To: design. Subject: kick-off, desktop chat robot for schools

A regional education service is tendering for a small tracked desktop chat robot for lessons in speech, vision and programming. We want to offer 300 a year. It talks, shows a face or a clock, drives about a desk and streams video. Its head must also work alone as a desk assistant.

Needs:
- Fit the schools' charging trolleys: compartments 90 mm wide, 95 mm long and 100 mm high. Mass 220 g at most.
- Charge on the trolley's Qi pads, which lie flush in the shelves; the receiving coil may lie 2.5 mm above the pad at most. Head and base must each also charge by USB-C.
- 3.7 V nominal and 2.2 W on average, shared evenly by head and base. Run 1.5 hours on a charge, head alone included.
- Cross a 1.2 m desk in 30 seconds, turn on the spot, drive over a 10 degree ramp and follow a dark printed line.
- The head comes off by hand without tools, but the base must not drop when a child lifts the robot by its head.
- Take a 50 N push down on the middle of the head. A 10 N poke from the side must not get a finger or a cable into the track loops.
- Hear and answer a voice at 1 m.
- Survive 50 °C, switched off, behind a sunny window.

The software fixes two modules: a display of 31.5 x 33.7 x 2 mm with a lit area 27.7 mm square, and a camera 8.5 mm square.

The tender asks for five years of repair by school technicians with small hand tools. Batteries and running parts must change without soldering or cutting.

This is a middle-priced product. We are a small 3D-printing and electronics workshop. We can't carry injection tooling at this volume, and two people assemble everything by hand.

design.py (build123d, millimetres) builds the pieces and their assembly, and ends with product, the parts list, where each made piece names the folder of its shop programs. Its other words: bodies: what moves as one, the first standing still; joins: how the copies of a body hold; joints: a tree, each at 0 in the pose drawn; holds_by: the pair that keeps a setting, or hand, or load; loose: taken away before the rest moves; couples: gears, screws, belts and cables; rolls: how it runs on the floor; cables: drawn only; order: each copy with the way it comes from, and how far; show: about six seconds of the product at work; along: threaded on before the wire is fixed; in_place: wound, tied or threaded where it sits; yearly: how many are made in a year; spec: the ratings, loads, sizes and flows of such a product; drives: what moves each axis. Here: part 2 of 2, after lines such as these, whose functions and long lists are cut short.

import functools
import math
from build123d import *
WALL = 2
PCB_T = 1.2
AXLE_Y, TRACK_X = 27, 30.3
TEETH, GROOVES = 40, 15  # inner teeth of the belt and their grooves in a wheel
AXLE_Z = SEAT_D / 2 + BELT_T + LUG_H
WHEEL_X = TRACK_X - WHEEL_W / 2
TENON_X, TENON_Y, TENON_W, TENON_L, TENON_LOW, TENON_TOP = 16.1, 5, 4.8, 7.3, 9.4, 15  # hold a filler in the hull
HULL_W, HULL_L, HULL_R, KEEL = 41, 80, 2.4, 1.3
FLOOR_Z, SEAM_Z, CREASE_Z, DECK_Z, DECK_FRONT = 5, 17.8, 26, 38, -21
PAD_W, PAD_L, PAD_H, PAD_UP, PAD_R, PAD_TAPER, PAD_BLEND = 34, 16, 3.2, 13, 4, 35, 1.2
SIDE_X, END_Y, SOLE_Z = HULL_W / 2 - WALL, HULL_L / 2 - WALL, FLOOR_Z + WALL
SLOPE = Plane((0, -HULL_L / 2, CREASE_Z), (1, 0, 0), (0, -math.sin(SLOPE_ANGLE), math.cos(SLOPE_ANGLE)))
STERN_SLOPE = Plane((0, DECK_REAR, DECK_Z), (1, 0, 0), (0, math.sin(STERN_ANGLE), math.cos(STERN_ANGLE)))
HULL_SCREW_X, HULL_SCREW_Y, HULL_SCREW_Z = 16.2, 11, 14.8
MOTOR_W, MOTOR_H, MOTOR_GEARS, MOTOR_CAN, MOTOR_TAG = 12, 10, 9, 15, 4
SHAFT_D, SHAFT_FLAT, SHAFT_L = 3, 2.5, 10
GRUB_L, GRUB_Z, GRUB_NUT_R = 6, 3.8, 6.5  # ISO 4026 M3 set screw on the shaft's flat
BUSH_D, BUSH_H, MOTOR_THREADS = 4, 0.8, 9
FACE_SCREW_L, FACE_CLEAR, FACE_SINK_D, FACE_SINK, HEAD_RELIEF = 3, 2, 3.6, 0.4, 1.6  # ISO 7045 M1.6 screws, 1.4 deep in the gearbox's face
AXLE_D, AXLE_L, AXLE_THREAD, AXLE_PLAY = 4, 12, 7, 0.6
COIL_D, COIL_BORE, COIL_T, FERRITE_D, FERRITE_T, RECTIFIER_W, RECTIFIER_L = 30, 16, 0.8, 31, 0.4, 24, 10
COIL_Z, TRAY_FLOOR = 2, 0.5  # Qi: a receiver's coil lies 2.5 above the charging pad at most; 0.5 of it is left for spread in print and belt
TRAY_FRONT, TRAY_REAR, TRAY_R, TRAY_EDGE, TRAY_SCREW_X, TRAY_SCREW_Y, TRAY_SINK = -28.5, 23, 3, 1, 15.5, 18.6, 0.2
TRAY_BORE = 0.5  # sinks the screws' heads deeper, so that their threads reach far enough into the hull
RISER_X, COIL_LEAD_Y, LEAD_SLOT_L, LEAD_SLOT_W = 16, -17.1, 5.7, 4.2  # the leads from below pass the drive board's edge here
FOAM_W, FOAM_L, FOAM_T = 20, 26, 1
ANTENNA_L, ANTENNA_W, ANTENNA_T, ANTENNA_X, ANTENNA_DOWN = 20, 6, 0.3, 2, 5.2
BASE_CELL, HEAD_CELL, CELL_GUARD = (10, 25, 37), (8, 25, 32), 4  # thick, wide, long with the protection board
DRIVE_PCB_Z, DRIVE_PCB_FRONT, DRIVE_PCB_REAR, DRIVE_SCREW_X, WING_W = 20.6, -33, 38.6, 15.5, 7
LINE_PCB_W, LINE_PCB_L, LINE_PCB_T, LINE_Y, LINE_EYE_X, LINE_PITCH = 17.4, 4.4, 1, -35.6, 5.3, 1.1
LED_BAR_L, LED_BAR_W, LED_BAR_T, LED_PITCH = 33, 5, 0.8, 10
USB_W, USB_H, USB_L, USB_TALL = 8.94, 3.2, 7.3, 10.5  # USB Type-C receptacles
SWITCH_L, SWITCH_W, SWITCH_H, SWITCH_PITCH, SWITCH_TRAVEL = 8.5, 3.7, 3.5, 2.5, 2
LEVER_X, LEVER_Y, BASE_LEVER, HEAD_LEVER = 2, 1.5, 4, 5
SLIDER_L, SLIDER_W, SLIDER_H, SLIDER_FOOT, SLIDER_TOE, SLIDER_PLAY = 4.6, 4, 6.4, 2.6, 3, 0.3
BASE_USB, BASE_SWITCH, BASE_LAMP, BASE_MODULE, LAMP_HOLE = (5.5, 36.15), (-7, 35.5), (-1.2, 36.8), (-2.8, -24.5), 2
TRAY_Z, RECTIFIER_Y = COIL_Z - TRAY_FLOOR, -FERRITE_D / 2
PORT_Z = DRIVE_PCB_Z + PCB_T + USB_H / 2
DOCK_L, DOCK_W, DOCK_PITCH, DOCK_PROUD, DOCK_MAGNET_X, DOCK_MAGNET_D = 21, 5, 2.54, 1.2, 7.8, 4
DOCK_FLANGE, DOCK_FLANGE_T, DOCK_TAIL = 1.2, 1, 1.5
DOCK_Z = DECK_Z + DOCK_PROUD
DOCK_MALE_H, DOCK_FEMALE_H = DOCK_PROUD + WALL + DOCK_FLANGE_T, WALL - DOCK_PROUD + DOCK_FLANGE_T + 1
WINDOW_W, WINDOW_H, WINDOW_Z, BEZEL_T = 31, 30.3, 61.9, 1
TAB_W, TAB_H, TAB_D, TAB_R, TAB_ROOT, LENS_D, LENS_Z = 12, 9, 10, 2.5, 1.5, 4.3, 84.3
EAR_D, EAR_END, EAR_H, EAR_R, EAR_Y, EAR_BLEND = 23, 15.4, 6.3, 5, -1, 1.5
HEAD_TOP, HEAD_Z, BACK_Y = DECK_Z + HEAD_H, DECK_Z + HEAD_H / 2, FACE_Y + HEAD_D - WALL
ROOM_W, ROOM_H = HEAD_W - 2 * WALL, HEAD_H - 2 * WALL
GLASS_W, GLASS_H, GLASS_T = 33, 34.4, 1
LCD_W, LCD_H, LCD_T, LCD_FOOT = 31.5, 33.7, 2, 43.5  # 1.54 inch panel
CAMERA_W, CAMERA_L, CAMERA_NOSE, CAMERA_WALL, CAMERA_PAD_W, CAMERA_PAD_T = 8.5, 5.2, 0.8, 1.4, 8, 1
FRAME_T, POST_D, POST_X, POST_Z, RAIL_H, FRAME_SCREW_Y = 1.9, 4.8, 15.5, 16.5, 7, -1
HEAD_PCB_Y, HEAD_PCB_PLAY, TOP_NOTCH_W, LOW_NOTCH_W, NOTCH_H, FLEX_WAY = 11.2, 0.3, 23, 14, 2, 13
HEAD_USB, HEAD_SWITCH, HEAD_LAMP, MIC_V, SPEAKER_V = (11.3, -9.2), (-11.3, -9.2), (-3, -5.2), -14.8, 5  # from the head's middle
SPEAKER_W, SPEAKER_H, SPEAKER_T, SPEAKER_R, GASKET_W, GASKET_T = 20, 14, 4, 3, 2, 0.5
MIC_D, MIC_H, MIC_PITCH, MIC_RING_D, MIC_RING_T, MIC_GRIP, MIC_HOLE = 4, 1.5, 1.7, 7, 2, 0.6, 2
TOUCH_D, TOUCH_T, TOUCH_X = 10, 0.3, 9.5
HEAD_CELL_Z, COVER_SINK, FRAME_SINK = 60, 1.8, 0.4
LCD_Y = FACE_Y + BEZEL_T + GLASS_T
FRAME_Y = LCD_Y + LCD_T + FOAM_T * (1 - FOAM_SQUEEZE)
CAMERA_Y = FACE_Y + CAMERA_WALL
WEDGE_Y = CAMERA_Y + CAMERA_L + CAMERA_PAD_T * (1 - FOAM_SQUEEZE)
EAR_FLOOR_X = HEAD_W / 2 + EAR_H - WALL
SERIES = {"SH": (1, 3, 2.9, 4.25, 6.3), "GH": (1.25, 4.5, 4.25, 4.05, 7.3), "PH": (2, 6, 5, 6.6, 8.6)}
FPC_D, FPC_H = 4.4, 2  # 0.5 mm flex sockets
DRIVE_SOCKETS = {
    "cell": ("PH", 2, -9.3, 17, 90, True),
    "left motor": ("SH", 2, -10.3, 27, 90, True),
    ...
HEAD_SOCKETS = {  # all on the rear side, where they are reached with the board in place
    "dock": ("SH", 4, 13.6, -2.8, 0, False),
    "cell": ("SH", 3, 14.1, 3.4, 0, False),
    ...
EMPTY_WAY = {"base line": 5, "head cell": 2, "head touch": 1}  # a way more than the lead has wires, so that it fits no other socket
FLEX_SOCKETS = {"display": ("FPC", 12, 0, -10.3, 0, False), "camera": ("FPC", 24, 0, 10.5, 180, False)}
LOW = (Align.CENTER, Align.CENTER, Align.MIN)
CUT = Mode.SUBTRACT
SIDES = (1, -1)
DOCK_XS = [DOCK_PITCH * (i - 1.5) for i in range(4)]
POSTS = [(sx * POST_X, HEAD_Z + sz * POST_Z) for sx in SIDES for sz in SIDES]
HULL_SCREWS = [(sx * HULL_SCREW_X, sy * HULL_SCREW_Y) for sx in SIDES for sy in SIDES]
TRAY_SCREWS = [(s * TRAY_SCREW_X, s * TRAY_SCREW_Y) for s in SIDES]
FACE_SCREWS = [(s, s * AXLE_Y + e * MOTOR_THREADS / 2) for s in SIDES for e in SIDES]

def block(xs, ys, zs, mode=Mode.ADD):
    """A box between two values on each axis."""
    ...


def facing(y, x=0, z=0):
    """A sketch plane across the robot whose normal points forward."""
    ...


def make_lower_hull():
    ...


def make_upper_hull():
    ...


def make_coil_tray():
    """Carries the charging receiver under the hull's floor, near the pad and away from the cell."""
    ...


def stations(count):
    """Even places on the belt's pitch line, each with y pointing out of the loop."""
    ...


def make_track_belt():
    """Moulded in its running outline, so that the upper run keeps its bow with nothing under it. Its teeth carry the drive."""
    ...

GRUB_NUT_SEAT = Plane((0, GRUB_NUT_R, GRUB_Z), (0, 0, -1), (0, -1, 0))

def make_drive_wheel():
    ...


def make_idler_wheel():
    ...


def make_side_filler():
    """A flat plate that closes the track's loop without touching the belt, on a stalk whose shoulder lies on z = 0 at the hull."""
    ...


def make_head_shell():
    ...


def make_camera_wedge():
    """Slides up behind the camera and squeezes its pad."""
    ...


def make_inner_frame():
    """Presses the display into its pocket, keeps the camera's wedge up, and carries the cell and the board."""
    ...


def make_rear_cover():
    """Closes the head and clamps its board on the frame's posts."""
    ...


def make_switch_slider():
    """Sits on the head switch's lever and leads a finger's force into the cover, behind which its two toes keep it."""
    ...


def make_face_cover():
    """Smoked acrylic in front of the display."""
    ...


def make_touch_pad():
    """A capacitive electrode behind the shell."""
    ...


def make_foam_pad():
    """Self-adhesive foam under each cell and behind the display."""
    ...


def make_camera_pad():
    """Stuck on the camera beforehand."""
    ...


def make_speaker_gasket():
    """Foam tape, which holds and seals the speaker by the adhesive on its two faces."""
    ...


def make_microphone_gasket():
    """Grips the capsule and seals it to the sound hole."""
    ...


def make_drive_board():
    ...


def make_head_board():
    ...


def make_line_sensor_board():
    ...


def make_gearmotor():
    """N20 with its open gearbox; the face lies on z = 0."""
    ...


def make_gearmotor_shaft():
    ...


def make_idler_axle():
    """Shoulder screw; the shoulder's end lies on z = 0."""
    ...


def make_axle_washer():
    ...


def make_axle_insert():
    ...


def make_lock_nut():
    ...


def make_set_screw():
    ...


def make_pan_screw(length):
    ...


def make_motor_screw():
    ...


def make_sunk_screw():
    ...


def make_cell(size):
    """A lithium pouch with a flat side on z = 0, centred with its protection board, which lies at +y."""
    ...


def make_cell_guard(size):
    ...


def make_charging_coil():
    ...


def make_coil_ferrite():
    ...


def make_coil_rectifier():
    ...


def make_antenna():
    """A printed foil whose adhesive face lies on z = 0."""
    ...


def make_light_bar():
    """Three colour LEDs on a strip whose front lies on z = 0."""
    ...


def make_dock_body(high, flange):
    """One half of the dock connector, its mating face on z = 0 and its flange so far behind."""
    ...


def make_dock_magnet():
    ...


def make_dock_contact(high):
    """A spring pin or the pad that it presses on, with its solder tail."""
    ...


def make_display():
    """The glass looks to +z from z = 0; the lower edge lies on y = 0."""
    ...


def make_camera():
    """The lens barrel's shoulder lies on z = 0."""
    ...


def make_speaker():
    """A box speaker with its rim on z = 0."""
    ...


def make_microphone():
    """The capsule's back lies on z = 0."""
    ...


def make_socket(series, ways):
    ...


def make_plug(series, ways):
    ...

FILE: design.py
def make_flex_socket(ways):
    """The flex enters from -y."""
    wide = (ways + 1) / 2
    with BuildPart() as socket:
        Box(wide + 4.5, FPC_D, FPC_H, align=LOW)
        block((-wide / 2, wide / 2), (-FPC_D / 2, 1), (FPC_H / 2 - 0.2, FPC_H / 2 + 0.2), CUT)
    return socket.part


def make_usb_socket(plane, long):
    """A USB Type-C receptacle whose mouth lies on the plane."""
    with BuildPart() as socket:
        with BuildSketch(plane):
            RectangleRounded(USB_W, USB_H, 1.3)
        extrude(amount=-long)
        with BuildSketch(plane):
            RectangleRounded(8.34, 2.56, 1.1)
            Rectangle(6.69, 0.7, mode=CUT)
        extrude(amount=-6.2, mode=CUT)
    return socket.part


def switch_middle(level):
    """The middle of a slide switch's body, with z along its lever: up from the board, or level toward -y."""
    return Location((0, 0, SWITCH_W / 2), (90, 0, 0)) if level else Location((0, 0, SWITCH_H / 2))


def make_switch(level):
    with BuildPart() as body:
        with Locations(switch_middle(level)):
            Box(SWITCH_L - 0.4, SWITCH_W - 0.4, SWITCH_H)  # base
            with Locations((0, 0, 0.4)):
                Box(SWITCH_L, SWITCH_W, SWITCH_H - 0.8)  # steel frame
            with Locations((0, 0, SWITCH_H / 2)):
                Box(LEVER_X + SWITCH_TRAVEL + 0.2, LEVER_Y + 0.2, 2, mode=CUT)
        with Locations((0, 0, -1.2)):
            with GridLocations(SWITCH_PITCH, 0, 3, 1):
                Box(0.6, 0.4, 4)
    return body.part


def make_switch_lever(level, long):
    with BuildPart() as lever:
        with Locations(switch_middle(level)):
            with Locations((-SWITCH_TRAVEL / 2, 0, SWITCH_H / 2 - 0.95)):
                Box(LEVER_X, LEVER_Y, long + 0.95, align=LOW)
    return lever.part


# ---- Places
DRIVE_PCB = Pos(0, 0, DRIVE_PCB_Z)
HEAD_PCB = facing(HEAD_PCB_Y, z=HEAD_Z).location
DOCK_UP, DOCK_DOWN = Pos(0, 0, DOCK_Z), Pos(0, 0, DOCK_Z) * Rot(180, 0, 0)
LIGHT_BAR = SLOPE.location * Pos(0, PAD_UP, -WALL)
ANTENNA_AT = STERN_SLOPE.location * Pos(ANTENNA_X, ANTENNA_DOWN, -WALL)
BASE_CELL_AT = Pos(0, 0, SOLE_Z + FOAM_T)
HEAD_CELL_AT = Plane((0, FRAME_Y + FRAME_T + FOAM_T, HEAD_CELL_Z), (0, 0, 1), (0, 1, 0)).location
MIC_Y = BACK_Y - 0.3 - MIC_H


def aimed(at, way):
    return Plane(at, z_dir=way).location


def rearward(y, x=0, z=0):
    return Plane((x, y, z), (1, 0, 0), (0, 1, 0)).location


def on_board(board, x, y, turn=0, top=True):
    return board * (Pos(x, y, PCB_T) if top else Pos(x, y, 0) * Rot(0, 180, 0)) * Rot(0, 0, turn)


def on_axle(side, end, x):
    """A place on an axle with z pointing outward, turned so that a wheel's groove takes the belt's tooth."""
    tooth = max((s.origin for s in stations(TEETH)), key=lambda p: end * p.X)
    return Plane((side * x, end * AXLE_Y, AXLE_Z), (0, tooth.X - end * AXLE_Y, tooth.Y), (side, 0, 0)).location


PLUGS = [(f"base {name}", row[:2], on_board(DRIVE_PCB, *row[2:])) for name, row in DRIVE_SOCKETS.items()]
PLUGS += [(f"head {name}", row[:2], on_board(HEAD_PCB, *row[2:])) for name, row in HEAD_SOCKETS.items()]


def plug_places(series, ways):
    return [place for _, kind, place in PLUGS if kind == (series, ways)]


def plug_copy(name, what):
    """The copy's name of a lead's plug or socket."""
    kind = next(k for n, k, _ in PLUGS if n == name)
    return f"{kind[0]}{kind[1]} {what}-{[n for n, k, _ in PLUGS if k == kind].index(name) + 1}"


def plug_pins(name):
    """Where the wires enter a plug."""
    (series, ways), place = next((k, p) for n, k, p in PLUGS if n == name)
    pitch, mated = SERIES[series][0], SERIES[series][4]
    return [(place * Pos(pitch * (i - (ways - 1) / 2), 0, mated)).position for i in range(ways) if i + 1 != EMPTY_WAY.get(name)]


def wire(body, d, colour, *corners):
    """A cable along straight runs, bent at each corner to a radius of three diameters or more."""
    points = [Vector(c) for c in corners]
    ways = [(b - a).normalized() for a, b in zip(points, points[1:])]
    through = [(points[0], ways[0])]
    for corner, before, after in zip(points[1:], ways, ways[1:]):
        cut = max(3.2 * d, 1.2) * math.tan(math.radians(before.get_angle(after)) / 2)
        through += [(corner - before * cut, before), (corner + after * cut, after)]
    through.append((points[-1], ways[-1]))
    return {"d": d, "finish": f"{colour} plastic", "through": [[body, [round(v, 2) for v in p], [round(v, 3) for v in w]] for p, w in through]}


def lead(body, d, colours, starts, corners, plug, rise):
    """Wires side by side: from their terminals, round shared corners, and down into a plug from so high above it."""
    pins, place = plug_pins(plug), next(p for n, _, p in PLUGS if n == plug)
    up = Plane(place).z_dir * rise
    starts = [Vector(s) for s in starts]
    line = [sum(starts, Vector()) / len(starts), *map(Vector, corners), sum(pins, Vector()) / len(pins) + up]
    ways = [(b - a).normalized() for a, b in zip(line, line[1:])] + [-up.normalized()]
    spread, spreads = (starts[-1] - starts[0]).normalized() * (d + 0.1), []
    for before, after in zip(ways, ways[1:]):  # the row of wires turns with each bend
        mitre = before + after
        spread -= before * (spread.dot(mitre) / before.dot(mitre))
        spreads.append(spread)
        spread -= after * spread.dot(after)
    if spreads[-1].dot(pins[-1] - pins[0]) < 0:
        pins.reverse()
    return [
        wire(body, d, colour, start, *(c + s * (i - (len(pins) - 1) / 2) for c, s in zip(line[1:-1], spreads)), pin + up, pin)
        for i, (colour, start, pin) in enumerate(zip(colours, starts, pins))
    ]


if __name__ == "__main__":
    screw, long_screw, sunk_screw = make_pan_screw(8), make_pan_screw(16), make_sunk_screw()
    motor, shaft, motor_screw, belt, filler = make_gearmotor(), make_gearmotor_shaft(), make_motor_screw(), make_track_belt(), make_side_filler()
    drive_wheel, idler, axle, washer, nut = make_drive_wheel(), make_idler_wheel(), make_idler_axle(), make_axle_washer(), make_lock_nut()
    foam, touch, magnet, grub, insert = make_foam_pad(), make_touch_pad(), make_dock_magnet(), make_set_screw(), make_axle_insert()
    pin, contact = make_dock_contact(DOCK_MALE_H), make_dock_contact(DOCK_FEMALE_H)
    sockets = {kind: make_socket(*kind) for _, kind, _ in PLUGS}
    plugs = {kind: make_plug(*kind) for kind in sockets}
    assembly = Compound(children=[
        Location() * make_lower_hull(),  # Lower hull-1
        Location() * make_upper_hull(),  # Upper hull-1
        *[Plane((s * SIDE_X, s * AXLE_Y, AXLE_Z), (0, s, 0), (s, 0, 0)).location * motor for s in SIDES],  # Gearmotor
        *[on_axle(s, s, SIDE_X) * shaft for s in SIDES],  # Gearmotor shaft
        *[aimed((s * (HULL_W / 2 - FACE_SINK), y, AXLE_Z), (s, 0, 0)) * motor_screw for s, y in FACE_SCREWS],  # Motor screw
        *[Pos(s * DRIVE_SCREW_X, 0, DRIVE_PCB_Z + PCB_T) * screw for s in SIDES],  # Screw
        *[aimed((x, y, HULL_SCREW_Z), (0, 0, -1)) * screw for x, y in HULL_SCREWS],  # Screw
        *[on_axle(s, s, WHEEL_X) * drive_wheel for s in SIDES],  # Drive wheel
        *[on_axle(s, -s, WHEEL_X) * idler for s in SIDES],  # Idler wheel
        *[aimed((s * HULL_W / 2, -s * AXLE_Y, AXLE_Z), (s, 0, 0)) * axle for s in SIDES],  # Idler axle
        *[aimed((s * HULL_W / 2, -s * AXLE_Y, AXLE_Z), (s, 0, 0)) * washer for s in SIDES],  # Axle washer
        *[aimed((s * HULL_W / 2, -s * AXLE_Y, AXLE_Z), (s, 0, 0)) * insert for s in SIDES],  # Axle insert
        *[on_axle(s, s, WHEEL_X) * GRUB_NUT_SEAT.location * nut for s in SIDES],  # Lock nut
        *[on_axle(s, s, WHEEL_X) * aimed((0, SHAFT_FLAT - SHAFT_D / 2 + GRUB_L, GRUB_Z), (0, 1, 0)) * grub for s in SIDES],  # Set screw
        *[Plane((s * TRACK_X, 0, AXLE_Z), (0, 1, 0), (1, 0, 0)).location * belt for s in SIDES],  # Track belt
        *[Plane((s * HULL_W / 2, 0, AXLE_Z), (0, s, 0), (s, 0, 0)).location * filler for s in SIDES],  # Side filler
        *[Pos(s * TENON_X, e * TENON_Y, SEAM_Z) * screw for s in SIDES for e in SIDES],  # Screw
        Location() * make_coil_tray(),  # Coil tray-1
        Pos(0, 0, COIL_Z) * make_charging_coil(),  # Charging coil-1
        Pos(0, 0, COIL_Z) * make_coil_ferrite(),  # Coil ferrite-1
        Pos(0, 0, COIL_Z) * make_coil_rectifier(),  # Coil rectifier-1
        Pos(0, 0, SOLE_Z) * foam,  # Foam pad-1
        BASE_CELL_AT * make_cell(BASE_CELL),  # Base cell-1
        BASE_CELL_AT * make_cell_guard(BASE_CELL),  # Base cell guard-1
        Pos(0, LINE_Y, SOLE_Z) * make_line_sensor_board(),  # Line sensor board-1
        DRIVE_PCB * make_drive_board(),  # Drive board-1
        on_board(DRIVE_PCB, *BASE_USB) * make_usb_socket(Plane((0, USB_L / 2, USB_H / 2), (1, 0, 0), (0, 1, 0)), USB_L),  # Base USB socket-1
        on_board(DRIVE_PCB, *BASE_SWITCH, 180) * make_switch(True),  # Base switch-1
        on_board(DRIVE_PCB, *BASE_SWITCH, 180) * make_switch_lever(True, BASE_LEVER),  # Base switch lever-1
        LIGHT_BAR * make_light_bar(),  # Light bar-1
        ANTENNA_AT * make_antenna(),  # Antenna-1
        DOCK_UP * make_dock_body(DOCK_MALE_H, DOCK_PROUD + WALL),  # Dock plug-1
        *[DOCK_UP * Pos(s * DOCK_MAGNET_X, 0) * magnet for s in SIDES],  # Dock plug magnet
        *[DOCK_UP * Pos(x, 0) * pin for x in DOCK_XS],  # Dock pin
        Location() * make_head_shell(),  # Head shell-1
        DOCK_DOWN * make_dock_body(DOCK_FEMALE_H, WALL - DOCK_PROUD),  # Dock socket-1
        *[DOCK_DOWN * Pos(s * DOCK_MAGNET_X, 0) * magnet for s in SIDES],  # Dock socket magnet
        *[DOCK_DOWN * Pos(x, 0) * contact for x in DOCK_XS],  # Dock contact
        facing(CAMERA_Y, z=LENS_Z).location * make_camera(),  # Camera-1
        rearward(CAMERA_Y + CAMERA_L, z=LENS_Z) * make_camera_pad(),  # Camera pad-1
        Pos(0, WEDGE_Y, HEAD_TOP - WALL) * make_camera_wedge(),  # Camera wedge-1
        facing(LCD_Y, z=LCD_FOOT + GLASS_H / 2).location * make_face_cover(),  # Face cover-1
        facing(LCD_Y, z=LCD_FOOT).location * make_display(),  # Display-1
        rearward(LCD_Y + LCD_T, z=WINDOW_Z) * foam,  # Foam pad-2
        *[aimed((s * EAR_FLOOR_X, EAR_Y, WINDOW_Z), (-s, 0, 0)) * touch for s in SIDES],  # Touch pad
        *[aimed((s * TOUCH_X, EAR_Y, HEAD_TOP - WALL), (0, 0, -1)) * touch for s in SIDES],  # Touch pad
        Location() * make_inner_frame(),  # Inner frame-1
        *[aimed((s * POST_X, FRAME_SCREW_Y, DECK_Z + FRAME_SINK), (0, 0, -1)) * sunk_screw for s in SIDES],  # Sunk screw
        *[aimed((x, y, TRAY_Z + TRAY_BORE + TRAY_SINK), (0, 0, -1)) * sunk_screw for x, y in TRAY_SCREWS],  # Sunk screw
        HEAD_CELL_AT * Pos(0, -1, -FOAM_T) * foam,  # Foam pad-3
        HEAD_CELL_AT * make_cell(HEAD_CELL),  # Head cell-1
        HEAD_CELL_AT * make_cell_guard(HEAD_CELL),  # Head cell guard-1
        HEAD_PCB * make_head_board(),  # Head board-1
        on_board(HEAD_PCB, *FLEX_SOCKETS["display"][2:]) * make_flex_socket(12),  # Display flex socket-1
        on_board(HEAD_PCB, *FLEX_SOCKETS["camera"][2:]) * make_flex_socket(24),  # Camera flex socket-1
        on_board(HEAD_PCB, *HEAD_USB, top=False) * make_usb_socket(Plane.XY.offset(USB_TALL), USB_TALL),  # Head USB socket-1
        on_board(HEAD_PCB, *HEAD_SWITCH, 180, False) * make_switch(False),  # Head switch-1
        on_board(HEAD_PCB, *HEAD_SWITCH, 180, False) * make_switch_lever(False, HEAD_LEVER),  # Head switch lever-1
        on_board(HEAD_PCB, *HEAD_SWITCH, 180, False) * Pos(-SWITCH_TRAVEL / 2, 0, SWITCH_H + HEAD_LEVER - SLIDER_FOOT) * make_switch_slider(),  # Switch slider-1
        Location() * make_rear_cover(),  # Rear cover-1
        facing(BACK_Y, z=HEAD_Z + SPEAKER_V).location * make_speaker_gasket(),  # Speaker gasket-1
        rearward(BACK_Y - GASKET_T, z=HEAD_Z + SPEAKER_V) * make_speaker(),  # Speaker-1
        facing(BACK_Y, z=HEAD_Z + MIC_V).location * make_microphone_gasket(),  # Microphone gasket-1
        rearward(MIC_Y, z=HEAD_Z + MIC_V) * make_microphone(),  # Microphone-1
        *[rearward(BACK_Y + WALL - COVER_SINK, x, z) * long_screw for x, z in POSTS],  # Cover screw
        *[place * sockets["PH", 2] for place in plug_places("PH", 2)],  # PH2 socket
        *[place * plugs["PH", 2] for place in plug_places("PH", 2)],  # PH2 plug
        *[place * sockets["GH", 2] for place in plug_places("GH", 2)],  # GH2 socket
        *[place * plugs["GH", 2] for place in plug_places("GH", 2)],  # GH2 plug
        *[place * sockets["SH", 2] for place in plug_places("SH", 2)],  # SH2 socket
        *[place * plugs["SH", 2] for place in plug_places("SH", 2)],  # SH2 plug
        *[place * sockets["SH", 3] for place in plug_places("SH", 3)],  # SH3 socket
        *[place * plugs["SH", 3] for place in plug_places("SH", 3)],  # SH3 plug
        *[place * sockets["SH", 4] for place in plug_places("SH", 4)],  # SH4 socket
        *[place * plugs["SH", 4] for place in plug_places("SH", 4)],  # SH4 plug
        *[place * sockets["SH", 5] for place in plug_places("SH", 5)],  # SH5 socket
        *[place * plugs["SH", 5] for place in plug_places("SH", 5)],  # SH5 plug
    ])


def copies(name, *numbers):
    return [f"{name}-{n}" for n in numbers]


def made(folder, material, finish, **more):
    return {"folder": folder, "material": material, "finish": finish, **more}


def bought(name, material, finish, grams, **more):
    return {"bought": name, "material": material, "finish": finish, "grams": grams, **more}


def put(names, way, travel):
    return {"put": [names] if isinstance(names, str) else names, "from": way, "travel": travel}


def turning(name, side, end):
    return {"name": name, "type": "hinge", "on": "base", "moves": name, "at": [side * TRACK_X, end * AXLE_Y, AXLE_Z], "axis": [1, 0, 0]}


def motor_lead(side, plug, riser_y):
    """From the terminals up, out under the board, and over its edge into the plug."""
    tag_x, under = side * (SIDE_X - MOTOR_GEARS - MOTOR_CAN - 2), DRIVE_PCB_Z - 1.4
    pins = sorted(plug_pins(plug), key=lambda p: p.Y)
    return [
        wire("base", 0.8, colour, (tag_x, side * AXLE_Y + e * MOTOR_TAG, AXLE_Z + 0.9), (tag_x, side * AXLE_Y + e * MOTOR_TAG, under),
             (-side * RISER_X, riser_y + e / 2, under), (-side * RISER_X, p.Y, p.Z + 2.8), p + Vector(0, 0, 2.8), p)
        for e, colour, p in zip((-1, 1), PAIR, pins)
    ]


def rear_wire(plug, n, d, colour, start, turn, lane, arch):
    """From its start to a turn at (x, z), along a lane behind the head board, and in an arch into its place in the plug."""
    pin, (x, z) = sorted(plug_pins(plug), key=lambda p: p.X)[n], turn
    return wire("head", d, colour, *start, (x, lane, z), (x, lane, pin.Z + arch), (pin.X, lane, pin.Z + arch), (pin.X, REAR_LANE, pin.Z + arch), (pin.X, REAR_LANE, pin.Z), pin)


def touch_wire(n, colour, pad, low):
    """From a pad down to a height of its own, and across to the upper notch."""
    x = 8.4 + 0.7 * n
    return rear_wire("head touch", n, 0.5, colour, [*pad, (x, EAR_Y, low), (x, 7.5, TOP_WAY)], (x, TOP_WAY), 15.1 - 0.7 * n, 3.3)


def cell_wire(n, colour):
    """From the cell's protection board to the upper notch."""
    start, x, y = (HEAD_CELL_AT * Pos(8, HEAD_CELL[2] / 2 - 2.8 + 1.4 * n, 0.9 * HEAD_CELL[0])).position, 6.9 + 0.7 * n, 2 + 0.8 * n
    return rear_wire("head cell", n, 0.6, colour, [start, (start.X, y, start.Z), (x, y, start.Z), (x, y, TOP_WAY)], (x, TOP_WAY), 14.8 - 0.8 * n, 3.9)


def dock_wire(n, colour):
    """From a contact's tail under the display's flex to the lower notch."""
    x, tail = 3.7 + 0.7 * n, DOCK_Z + DOCK_FEMALE_H + DOCK_TAIL
    start = [(DOCK_XS[n], 0, tail), (DOCK_XS[n], 0, tail + 2), (x, 5.6 - 0.5 * n, tail + 2), (x, 9, LOW_WAY)]
    return rear_wire("head dock", n, 0.6, colour, start, (x, LOW_WAY), 13.5 + 0.7 * (3 - n), -3.9)


def speaker_wire(n, colour):
    """From the speaker's back round a loop, and down near the middle, away from the antenna."""
    x, y, top = 0.7 * n, SPEAKER_BACK - 0.25, 65 + 0.7 * n
    return rear_wire("head speaker", n, 0.5, colour, [(x, y, 60), (x, y, top)], (-4.6 - 0.7 * n, top), 13.8 + 0.7 * n, 3.3)


UP, DOWN, BACK, FORE, LEFT, RIGHT = [0, 0, 1], [0, 0, -1], [0, 1, 0], [0, -1, 0], [1, 0, 0], [-1, 0, 0]
WHITE, BLACK = "#eceef1 plastic", "#131416 plastic"
PAIR, QUAD = ("red", "black"), ("red", "yellow", "green", "black")
N20 = "micro metal gear motor N20, 6 V, 100 rpm"
BASE_CELL_NAME = "lithium pouch cell 102535, 3.7 V, 0.8 Ah, 10 x 25 x 37, with 2 A protection board and thermistor"
HEAD_CELL_NAME = "lithium pouch cell 802530, 3.7 V, 0.5 Ah, 8 x 25 x 32, with 1 A protection board and thermistor"
QI = "wireless charging receiver 5 V 1 A, 30 mm coil on ferrite with rectifier board"
DOCK_PLUG, DOCK_SOCKET = (f"magnetic spring-pin connector, 4 contacts at 2.54, 2 A, {half} half" for half in ("pin", "pad"))
BASE_SWITCH_NAME = "slide switch SPDT, 8.5 x 3.7, 2 mm travel, lever 4, right angle"
HEAD_SWITCH_NAME = "slide switch SPDT, 8.5 x 3.7, 2 mm travel, lever 5"
BASE_LEADS, HEAD_LEADS = [f"base {name}" for name in DRIVE_SOCKETS], [f"head {name}" for name in HEAD_SOCKETS]
BASE_DOCK = ["Dock plug-1", *copies("Dock plug magnet", 1, 2), *copies("Dock pin", 1, 2, 3, 4)]
HEAD_DOCK = ["Dock socket-1", *copies("Dock socket magnet", 1, 2), *copies("Dock contact", 1, 2, 3, 4)]
TOUCH_TOP, SPEAKER_BACK, REAR_RISE = HEAD_TOP - WALL - TOUCH_T, BACK_Y - GASKET_T - SPEAKER_T, 2
TOP_WAY, LOW_WAY = (HEAD_Z + s * (ROOM_H / 2 - 1.1) for s in SIDES)
COIL_LEAD_Z, FLEX_Y = COIL_Z + COIL_T + FERRITE_T + 0.4, CAMERA_Y + CAMERA_L - 0.2
MODULE_JACK = (BASE_MODULE[0] - 5.5, BASE_MODULE[1] - 4.7, DRIVE_PCB_Z + PCB_T + 2.8)
ANTENNA_FEED = (ANTENNA_AT * Pos(-6, -1.5, -ANTENNA_T - 0.4)).position
REAR_LANE = HEAD_PCB_Y + SERIES["SH"][4] + REAR_RISE
CAMERA_MOUTH, DISPLAY_MOUTH = ((on_board(HEAD_PCB, *FLEX_SOCKETS[n][2:]) * Pos(0, -FPC_D / 2, FPC_H / 2)).position for n in ("camera", "display"))

product = {
    "name": "Tracked desktop AI chat robot",
    "yearly": 300,
    "pieces": {
        "Lower hull": made("lower_hull", "ABS", WHITE),
        "Upper hull": made("upper_hull", "ABS", WHITE),
        "Side filler": made("side_filler", "ABS", WHITE),
        "Coil tray": made("coil_tray", "ABS", WHITE),
        "Drive wheel": made("drive_wheel", "ABS", BLACK),
        "Idler wheel": made("idler_wheel", "ABS", BLACK),
        "Track belt": made("track_belt", "rubber NR", "black rubber"),
        "Head shell": made("head_shell", "ABS", WHITE),
        "Inner frame": made("inner_frame", "ABS", WHITE),
        "Camera wedge": made("camera_wedge", "ABS", WHITE),
        "Rear cover": made("rear_cover", "ABS", WHITE),
        "Switch slider": made("switch_slider", "ABS", WHITE),
        "Face cover": made("face_cover", "acrylic", "#030304 clear"),
        "Touch pad": made("touch_pad", "copper", "copper"),
        "Foam pad": made("foam_pad", "foam", "black foam"),
        "Camera pad": made("camera_pad", "foam", "black foam"),
        "Speaker gasket": made("speaker_gasket", "foam", "black foam"),
        "Microphone gasket": made("microphone_gasket", "rubber EPDM", "black rubber"),
        "Drive board": made("drive_board", "FR4", "green"),
        "Head board": made("head_board", "FR4", "green"),
        "Line sensor board": made("line_sensor_board", "FR4", "green"),
        "Gearmotor": bought(N20, "steel", "zinc steel", 8.5, threads=[{"male": False, "d": 1.6, "pitch": 0.35, "from": [s * MOTOR_THREADS / 2, 0, 0], "to": [s * MOTOR_THREADS / 2, 0, -1.5]} for s in SIDES]),
        "Gearmotor shaft": bought(N20, "steel", "steel", 1.5),
        "Idler axle": bought("shoulder screw 4 x 12, M3, 12.9, with nylon locking patch", "alloy steel 12.9", "blackened steel", 2.3, threads=[{"male": True, "d": 3, "pitch": 0.5, "from": [0, 0, -1.5], "to": [0, 0, -AXLE_THREAD]}]),
        "Axle washer": {"bought": "NYLON M4"},
        "Axle insert": {"bought": "INSERT M3x5.7"},
        "Motor screw": {"bought": "ISO7045 M1.6x3"},
        "Lock nut": {"bought": "ISO10511 M3"},
        "Set screw": {"bought": "ISO4026 M3x6"},
        "Screw": {"bought": "TAPPING 2x8"},
        "Cover screw": {"bought": "TAPPING 2x16"},
        "Sunk screw": bought("countersunk thread-forming screw for plastics 2 x 8, cross recess", "steel", "zinc steel", 0.2, threads=[{"male": True, "d": 2, "pitch": -0.9, "from": [0, 0, -1], "to": [0, 0, -8]}]),
        "Base cell": bought(BASE_CELL_NAME, "cell in aluminium foil", "aluminium", 15),
        "Base cell guard": bought(BASE_CELL_NAME, "polyimide tape over a board", "yellow", 1),
        "Head cell": bought(HEAD_CELL_NAME, "cell in aluminium foil", "aluminium", 10),
        "Head cell guard": bought(HEAD_CELL_NAME, "polyimide tape over a board", "yellow", 0.8),
        "Charging coil": bought(QI, "copper", "copper", 2.2),
        "Coil ferrite": bought(QI, "ferrite", "dark grey", 1.3),
        "Coil rectifier": bought(QI, "glass epoxy board", "green", 0.7),
        "Light bar": bought("LED bar, three WS2812 colour LEDs, 3.5 to 5 V 0.5 W, 33 x 5", "glass epoxy board", "white", 0.5),
        "Antenna": bought("self-adhesive foil antenna 2.4 GHz, 20 x 6, with 80 mm coaxial lead and U.FL plug", "polyimide", "black plastic", 0.4),
        "Dock plug": bought(DOCK_PLUG, "PA6-GF30", "black plastic", 0.6),
        "Dock plug magnet": bought(DOCK_PLUG, "neodymium magnet", "nickel", 0.2),
        "Dock pin": bought(DOCK_PLUG, "brass", "gold", 0.06),
        "Dock socket": bought(DOCK_SOCKET, "PA6-GF30", "black plastic", 0.45),
        "Dock socket magnet": bought(DOCK_SOCKET, "neodymium magnet", "nickel", 0.2),

        "Dock contact": bought(DOCK_SOCKET, "brass", "gold", 0.05),
        "Display": bought("colour LCD panel 1.54 inch, 240 x 240, SPI, 3.3 V 0.2 W, with straight 12-way flex 55 long", "glass", "#030304 plastic", 4.5),
        "Camera": bought("camera module OV2640, 2 megapixel, 2.8 V 0.14 W, 75 long with its 24-way flex", "plastic", "#030304 plastic", 0.6),
        "Speaker": bought("box loudspeaker 20 x 14 x 4, 8 ohm, 1 W", "plastic and steel", "black plastic", 2),
        "Microphone": bought("electret microphone 4015 with leads, 2 V 0.5 mA, -42 dB", "aluminium", "aluminium", 0.05),
        "Base USB socket": bought("USB Type-C receptacle, 16 pins, right angle, 5 V 3 A", "stainless steel", "steel", 0.7),
        "Head USB socket": bought("USB Type-C receptacle, 16 pins, upright 10.5, 5 V 3 A", "stainless steel", "steel", 0.9),
        "Base switch": bought(BASE_SWITCH_NAME, "zinc steel", "zinc steel", 0.3),
        "Base switch lever": bought(BASE_SWITCH_NAME, "pom", "black plastic", 0.03),
        "Head switch": bought(HEAD_SWITCH_NAME, "zinc steel", "zinc steel", 0.3),
        "Head switch lever": bought(HEAD_SWITCH_NAME, "pom", "black plastic", 0.05),
        "Display flex socket": bought("FPC socket, 12 ways at 0.5", "LCP", "#e6dcc3 plastic", 0.15),
        "Camera flex socket": bought("FPC socket, 24 ways at 0.5", "LCP", "#e6dcc3 plastic", 0.25),
        **{
            f"{series}{ways} {what}": bought(f"JST {series} {kind}, {ways} ways, {amps} A", "PA6", finish, round(0.03 * ways * amps**2, 2))
            for series, ways, amps in (("PH", 2, 2), ("GH", 2, 1), ("SH", 2, 1), ("SH", 3, 1), ("SH", 4, 1), ("SH", 5, 1))
            for what, kind, finish in (("socket", "top-entry socket", "#e6dcc3 plastic"), ("plug", "crimp plug", "white plastic"))
        },
    },
    "bodies": {
        "base": ["Lower hull-1"],
        "left drive": ["Drive wheel-1", "Gearmotor shaft-1", "Lock nut-1", "Set screw-1"],
        "right drive": ["Drive wheel-2", "Gearmotor shaft-2", "Lock nut-2", "Set screw-2"],
        "left idler": ["Idler wheel-1"],
        "right idler": ["Idler wheel-2"],
        "base switch": ["Base switch lever-1"],
        "head": [
            "Head shell-1", *HEAD_DOCK, "Camera-1", "Camera pad-1", "Camera wedge-1", "Face cover-1", "Display-1", *copies("Foam pad", 2, 3),
            *copies("Touch pad", 1, 2, 3, 4), "Inner frame-1", *copies("Sunk screw", 1, 2), "Head cell-1", "Head cell guard-1",
            "Head board-1", "Display flex socket-1", "Camera flex socket-1", "Head USB socket-1", "Head switch-1", "Rear cover-1",
            "Speaker gasket-1", "Speaker-1", "Microphone gasket-1", "Microphone-1", *copies("Cover screw", 1, 2, 3, 4),
            *(plug_copy(name, what) for name in HEAD_LEADS for what in ("socket", "plug")),
        ],
        "head switch": ["Head switch lever-1", "Switch slider-1"],
    },
    "joins": [
        # coil, foam pads, speaker gasket, light bar, antenna and touch pads are self-adhesive; the cells peel off their foam tape
        ["Charging coil-1", "Coil tray-1", "glue"],
        ["Coil rectifier-1", "Coil tray-1", "glue"],
        ["Coil ferrite-1", "Charging coil-1", "glue"],
        ["Foam pad-1", "Lower hull-1", "glue"],
        ["Base cell-1", "Foam pad-1", "glue"],
        # a cell is sold with its guard, whose board is welded to its tabs and taped down
        *[[f"{half} cell guard-1", f"{half} cell-1", "glue"] for half in ("Base", "Head")],
        ["Line sensor board-1", "Lower hull-1", "glue"],
        ["Light bar-1", "Upper hull-1", "glue"],
        ["Antenna-1", "Upper hull-1", "glue"],
        # the inserts are pressed in hot, flush with the wall; each axle's shoulder seats on its insert, so that no plastic is clamped
        *[[insert, "Lower hull-1", "press"] for insert in copies("Axle insert", 1, 2)],
        ["Dock plug-1", "Upper hull-1", "glue"],
        ["Dock socket-1", "Head shell-1", "glue"],
        ["Face cover-1", "Head shell-1", "glue"],
        ["Display-1", "Face cover-1", "glue"],
        ["Foam pad-2", "Display-1", "glue"],
        ["Camera pad-1", "Camera-1", "glue"],
        *[[pad, "Head shell-1", "glue"] for pad in copies("Touch pad", 1, 2, 3, 4)],
        ["Foam pad-3", "Inner frame-1", "glue"],
        ["Head cell-1", "Foam pad-3", "glue"],
        ["Speaker gasket-1", "Rear cover-1", "glue"],
        ["Speaker-1", "Speaker gasket-1", "glue"],
        ["Microphone gasket-1", "Rear cover-1", "glue"],
        ["Microphone-1", "Microphone gasket-1", "press"],
        *[[part, "Drive board-1", "solder"] for part in ("Base USB socket-1", "Base switch-1", *(plug_copy(name, "socket") for name in BASE_LEADS))],
        *[[part, "Head board-1", "solder"] for part in ("Head USB socket-1", "Head switch-1", "Display flex socket-1", "Camera flex socket-1", *(plug_copy(name, "socket") for name in HEAD_LEADS))],
        # plugs hold by their friction locks and pull out by hand
        *[[plug_copy(name, "plug"), plug_copy(name, "socket"), "press"] for name in BASE_LEADS + HEAD_LEADS],
    ],
    "joints": [
        turning("left drive", 1, 1),
        turning("right drive", -1, -1),
        turning("left idler", 1, -1),
        turning("right idler", -1, 1),
        # the head is lifted off by hand; the magnets hold it with about 5 N beyond the pins' springs, and the base weighs 1.4 N
        {"name": "dock", "type": "slide", "on": "base", "moves": "head", "at": [0, 0, DOCK_Z], "axis": UP, "range": [0, 25], "loose": True},
        {"name": "base switch", "type": "slide", "on": "base", "moves": "base switch", "at": [*BASE_SWITCH, PORT_Z], "axis": RIGHT, "range": [0, SWITCH_TRAVEL], "holds_by": ["Base switch-1", "Base switch lever-1"]},
        {"name": "head switch", "type": "slide", "on": "head", "moves": "head switch", "at": [HEAD_SWITCH[0], HEAD_PCB_Y + SWITCH_H, HEAD_Z + HEAD_SWITCH[1]], "axis": LEFT, "range": [0, SWITCH_TRAVEL], "holds_by": ["Head switch-1", "Head switch lever-1"]},
    ],
    "couples": [
        {"follows": f"{side} idler", "drive": f"{side} drive", "between": [f"Idler wheel-{n}", f"Drive wheel-{n}"], "belt": f"Track belt-{n}"}
        for n, side in ((1, "left"), (2, "right"))
    ],
    # On 3.7 V a gearmotor runs at 62 rpm, which is 67 mm/s, and stalls at 0.074 N m and 0.25 A; its gears bear 0.25 N m.
    # A spin on the spot, a slope of 10 degrees, speeding up and bending the belt together ask about 0.01 N m.
    "drives": [
        {"joint": f"{side} drive", "by": [f"Gearmotor-{n}", f"Gearmotor shaft-{n}"], "rated": 0.03, "peak": 0.07, "speed": 360, "brake": False}
        for n, side in ((1, "left"), (2, "right"))
    ],
    "rolls": {"along": FORE, "wheels": [["left drive", "Drive wheel-1"], ["right drive", "Drive wheel-2"]], "driven_by": "left drive"},
    # Each half: a pair of ideal diodes (0.04 ohm) takes the higher of its 5 V inlets as VCHG, which feeds the cell's charger
    #   (0.23 A, with a lamp) and, through a diode, the load; a MOSFET then parts the cell from the load, so that it charges
    #   to the end while the robot runs. The switch works a second MOSFET that gives VSYS. The controller measures VSYS: the
    #   cell's voltage, or over 4.2 V on outside power. A cell's protection board cuts off a short, reads the thermistor
    #   itself, and so needs only two wires.
    # Base: VBAT 3.7 V, 2 A from its cell; 5 V from USB (1.5 A) or the coil (one pair, 1 A; standing, both halves ask 0.9 A).
    #   VSYS feeds the TB6612 (each motor by its own pair, 0.3 A at most), so the switch cuts both drives; the light bar (three
    #   wires, 0.12 A); and a 3.3 V, 0.6 A regulator for the ESP32-C3 (coaxial lead to its antenna) and the line sensors (four
    #   wires, 20 mA). There are no brakes or encoders.
    # Dock: 5 V from the base's VCHG through a 1 A resettable fuse, TX, RX, ground. With 0.53 A the head's charger gets 4.8 V, or
    #   4.55 from the weakest port. Each serial line has an ESD diode and 4k7 at both ends: a bridge to 5 V, or a half that is
    #   switched off, takes 0.4 mA at most.
    # Head: VBAT 3.7 V, 1 A from its cell; 5 V from USB or the dock. VSYS feeds the amplifier (speaker pair, 0.4 A), a 3.3 V, 0.6 A
    #   regulator for the ESP32-S3, motion sensor and display (flex), and a quiet 3 V regulator for the codec's analogue side and,
    #   through a filter, the microphone (one pair); 2.8 V and 1.2 V regulators feed the camera (flex). Each touch pad has one
    #   wire to a touch input.
    # Each USB socket's data lines pass a TVS array. A lead that brings a supply to a board has a plug that no other lead there has.
    "cables": [
        *motor_lead(1, "base left motor", AXLE_Y),
        *motor_lead(-1, "base right motor", DRIVE_SOCKETS["right motor"][3]),
        *lead("base", 1, PAIR, [(0.75 - BASE_CELL[1] / 2, y, AXLE_Z) for y in (16, 17.4)], [(-RISER_X, 16.7, AXLE_Z), (-RISER_X, 16.7, 33.8)], "base cell", 3.4),
        *lead("base", 0.8, PAIR, [(9, COIL_LEAD_Y + e / 2, COIL_LEAD_Z) for e in (-1, 1)], [(RISER_X, COIL_LEAD_Y, COIL_LEAD_Z), (RISER_X, COIL_LEAD_Y, 31.9)], "base coil", 2.8),
        *lead("base", 0.6, QUAD, [(LINE_PITCH * (i - 1.5), LINE_Y, SOLE_Z + LINE_PCB_T) for i in range(4)], [(0, LINE_Y, 24), (-RISER_X, LINE_Y, 24), (-RISER_X, -19, 24), (-RISER_X, -19, 31.1)], "base line", 3),
        # the leads to the upper hull and the rear cover lie in loops, so that these can be lifted and unplugged
        *lead("base", 0.6, ("red", "green", "black"), [(LIGHT_BAR * Pos(x, 0, -LED_BAR_T)).position for x in (-0.5, 1, 2.5)], [(1, -24.6, 26), (1, -12.6, 26), (1, -12.6, 30), (1, -21, 30), (1, -21, 34)], "base lights", 5.9),
        *lead("base", 0.6, QUAD[::-1], [(x, 0, DOCK_Z - DOCK_MALE_H - DOCK_TAIL) for x in DOCK_XS], [(0, 0, 25.5), (0, 4, 25.5), (8.5, 8, 25.5), (8.5, 19, 25.5), (8.5, 19, 31), (2, 17, 31)], "base dock", 2.9),
        wire("base", 0.8, "black", MODULE_JACK, (-12.4, *MODULE_JACK[1:]), (-12.4, -16, 33.6), (-12.4, 2, 33.6), (ANTENNA_FEED.X, 12, ANTENNA_FEED.Z), ANTENNA_FEED),
        *[dock_wire(n, colour) for n, colour in enumerate(QUAD[::-1])],
        *[cell_wire(n, colour) for n, colour in enumerate(PAIR[::-1])],
        touch_wire(0, "blue", [(TOUCH_T - EAR_FLOOR_X, EAR_Y, WINDOW_Z), (-11.5, EAR_Y, WINDOW_Z), (-11.5, EAR_Y, 72)], 72),
        touch_wire(1, "white", [(-TOUCH_X, EAR_Y, TOUCH_TOP), (-TOUCH_X, EAR_Y, 73.5)], 73.5),
        touch_wire(2, "grey", [(TOUCH_X + 0.3, EAR_Y, TOUCH_TOP)], 75.5),
        touch_wire(3, "green", [(EAR_FLOOR_X - TOUCH_T, EAR_Y, WINDOW_Z), (10.5, EAR_Y, WINDOW_Z)], 72),
        *[speaker_wire(n, colour) for n, colour in enumerate(PAIR[::-1])],
        *lead("head", 0.4, PAIR, [(s * MIC_PITCH / 2, MIC_Y - 0.2, HEAD_Z + MIC_V) for s in (-1, 1)], [(0, 15, HEAD_Z + MIC_V), (0, 15, 55), (2.6, 16.7, 55), (2.6, 16.7, 47), (9.6, 16.7, 47), (9.6, REAR_LANE, 47)], "head microphone", REAR_RISE),
        wire("head", 0.3, "orange", (0, FLEX_Y, LENS_Z - CAMERA_W / 2), *((0, y, z) for y, z in ((FLEX_Y, 76.8), (1, 76.8), (1, 63), (5, 63), (5, TOP_WAY), (CAMERA_MOUTH.Y, TOP_WAY))), CAMERA_MOUTH),
        wire("head", 0.3, "orange", *((0, y, z) for y, z in ((LCD_Y + LCD_T, 44.8), (-11, 44.8), (-7, 46.8), (3.5, 46.8), (3.5, 53), (7.6, 53), (7.6, LOW_WAY), (DISPLAY_MOUTH.Y, LOW_WAY))), DISPLAY_MOUTH),
    ],
    "order": [
        {"put": ["Lower hull-1"]},
        put("Axle insert-1", LEFT, 10),
        put("Axle insert-2", RIGHT, 10),
        {"group": "coil tray", "steps": [{"put": ["Coil tray-1"]}, put(["Charging coil-1", "Coil ferrite-1", "Coil rectifier-1"], UP, 10)]},
        put("@coil tray", DOWN, 10),
        put(copies("Sunk screw", 3, 4), DOWN, 14),
        put("Line sensor board-1", UP, 25),
        put(["Gearmotor-1", "Gearmotor shaft-1"], UP, 20),
        put(["Gearmotor-2", "Gearmotor shaft-2"], UP, 20),
        # the motors' screws have a nylon locking patch and are tightened to 0.02 N m; the pocket takes the torque
        put(copies("Motor screw", 1, 2), LEFT, 12),
        put(copies("Motor screw", 3, 4), RIGHT, 12),
        put("Side filler-1", LEFT, 15),
        put("Side filler-2", RIGHT, 15),
        put(copies("Screw", 7, 8, 9, 10), UP, 18),
        put("Foam pad-1", UP, 25),
        put(["Base cell-1", "Base cell guard-1"], UP, 25),
        {"group": "drive board", "steps": [
            {"put": ["Drive board-1"]},
            put(["Base USB socket-1", *(plug_copy(name, "socket") for name in BASE_LEADS)], UP, 10),
            put(["Base switch-1", "Base switch lever-1"], UP, 10),
        ]},
        put("@drive board", UP, 20),
        put(copies("Screw", 1, 2), UP, 20),
        put([plug_copy(name, "plug") for name in BASE_LEADS], UP, 12),
        {"group": "upper hull", "steps": [
            {"put": ["Upper hull-1"]},
            put(BASE_DOCK, DOWN, 25),
            put("Light bar-1", list(-SLOPE.z_dir), 20),
            put("Antenna-1", list(-STERN_SLOPE.z_dir), 20),
        ]},
        put("@upper hull", UP, 25),
        put(copies("Screw", 3, 4, 5, 6), DOWN, 22),
        *[
            step
            for n, side, way in ((1, "left", LEFT), (2, "right", RIGHT))
            for step in (
                {"group": f"{side} wheel", "steps": [{"put": [f"Drive wheel-{n}"]}, put(f"Lock nut-{n}", [-way[0], 0, 0], 10)]},
                put(f"@{side} wheel", way, 22),
                put(f"Set screw-{n}", list(Plane(on_axle(way[0], way[0], WHEEL_X)).y_dir), 14),
            )
        ],
        *[
            step
            for n, side, way in ((1, "left", LEFT), (2, "right", RIGHT))
            for step in (
                {"group": f"{side} idler", "steps": [{"put": [f"Idler axle-{n}"]}, put(f"Idler wheel-{n}", [-way[0], 0, 0], 28), put(f"Axle washer-{n}", [-way[0], 0, 0], 12)]},
                put(f"@{side} idler", way, 28),
            )
        ],
        # the belts are stretched by hand over the flanges, by about 8%
        {"put": ["Track belt-1"], "in_place": "wound"},
        {"put": ["Track belt-2"], "in_place": "wound"},
        {"group": "frame", "steps": [
            {"put": ["Inner frame-1"]},
            put("Foam pad-3", BACK, 30),
            put(["Head cell-1", "Head cell guard-1"], BACK, 30),
        ]},
        {"group": "head board", "steps": [
            {"put": ["Head board-1"]},
            put(["Display flex socket-1", "Camera flex socket-1", "Head USB socket-1", *(plug_copy(name, "socket") for name in HEAD_LEADS)], BACK, 12),
            put(["Head switch-1", "Head switch lever-1"], BACK, 15),
        ]},
        {"group": "rear cover", "steps": [
            {"put": ["Rear cover-1"]},
            put(["Speaker gasket-1", "Microphone gasket-1"], FORE, 12),
            put(["Speaker-1", "Microphone-1"], FORE, 12),
        ]},
        # the display is bonded to its cover on a jig, so that the cover's pocket centres both
        {"group": "screen", "steps": [{"put": ["Face cover-1"]}, put("Display-1", BACK, 10), put("Foam pad-2", BACK, 10)]},
        {"group": "camera", "steps": [{"put": ["Camera-1"]}, put("Camera pad-1", BACK, 10)]},
        # the head is filled lying on its face
        {"group": "head", "steps": [
            {"put": ["Head shell-1"]},
            {"put": ["@camera"], "path": [[0, 0.9, 0], [0, 0, -14], [0, 45, 0]]},
            put("@screen", BACK, 45),
            {"put": ["Camera wedge-1"], "path": [[0, 0, -12], [0, 40, 0]]},
            {"put": copies("Touch pad", 3, 4), "path": [[0, 0, -6], [0, 32, 0]]},
            {"put": HEAD_DOCK, "path": [[0, 0, 6], [0, 30, 0]]},
            put("@frame", BACK, 40),
            put(copies("Sunk screw", 1, 2), DOWN, 12),
            # the ears' pads hang outside on their leads until the frame has passed the ears, and then go in between cell and wall
            {"put": ["Touch pad-1"], "path": [[-7.4, 0, 0], [0, 32, 0]]},
            {"put": ["Touch pad-2"], "path": [[7.4, 0, 0], [0, 32, 0]]},
            put("@head board", BACK, 22),
            # flexes and leads lie in the board's notches as it goes in; the flexes are latched and the leads plugged from behind
            put([plug_copy(name, "plug") for name in HEAD_LEADS], BACK, 14),
            put("Switch slider-1", BACK, 12),
            put("@rear cover", BACK, 16),
            put(copies("Cover screw", 1, 2, 3, 4), BACK, 22),
        ]},
        put("@head", UP, 20),
    ],
    "show": [
        {"light": True, "seconds": 0.5},
        {"move": {"left drive": 360, "right drive": 360}, "seconds": 1.6},
        {"move": {"left drive": -180, "right drive": -180}, "seconds": 2.4},
        {"move": {"left drive": 0, "right drive": 0}, "seconds": 1},
        {"move": {"dock": 20}, "seconds": 0.7},
        {"move": {"dock": 0}, "seconds": 0.7},
    ],
    "spec": {"grams": 192.9, "volts": 3.7, "watts": 2.2, "run_hours": 1.5, "loads": [{"on": "Head shell-1", "newtons": 50, "way": DOWN, "at": [0, EAR_Y, HEAD_TOP]}]},
}
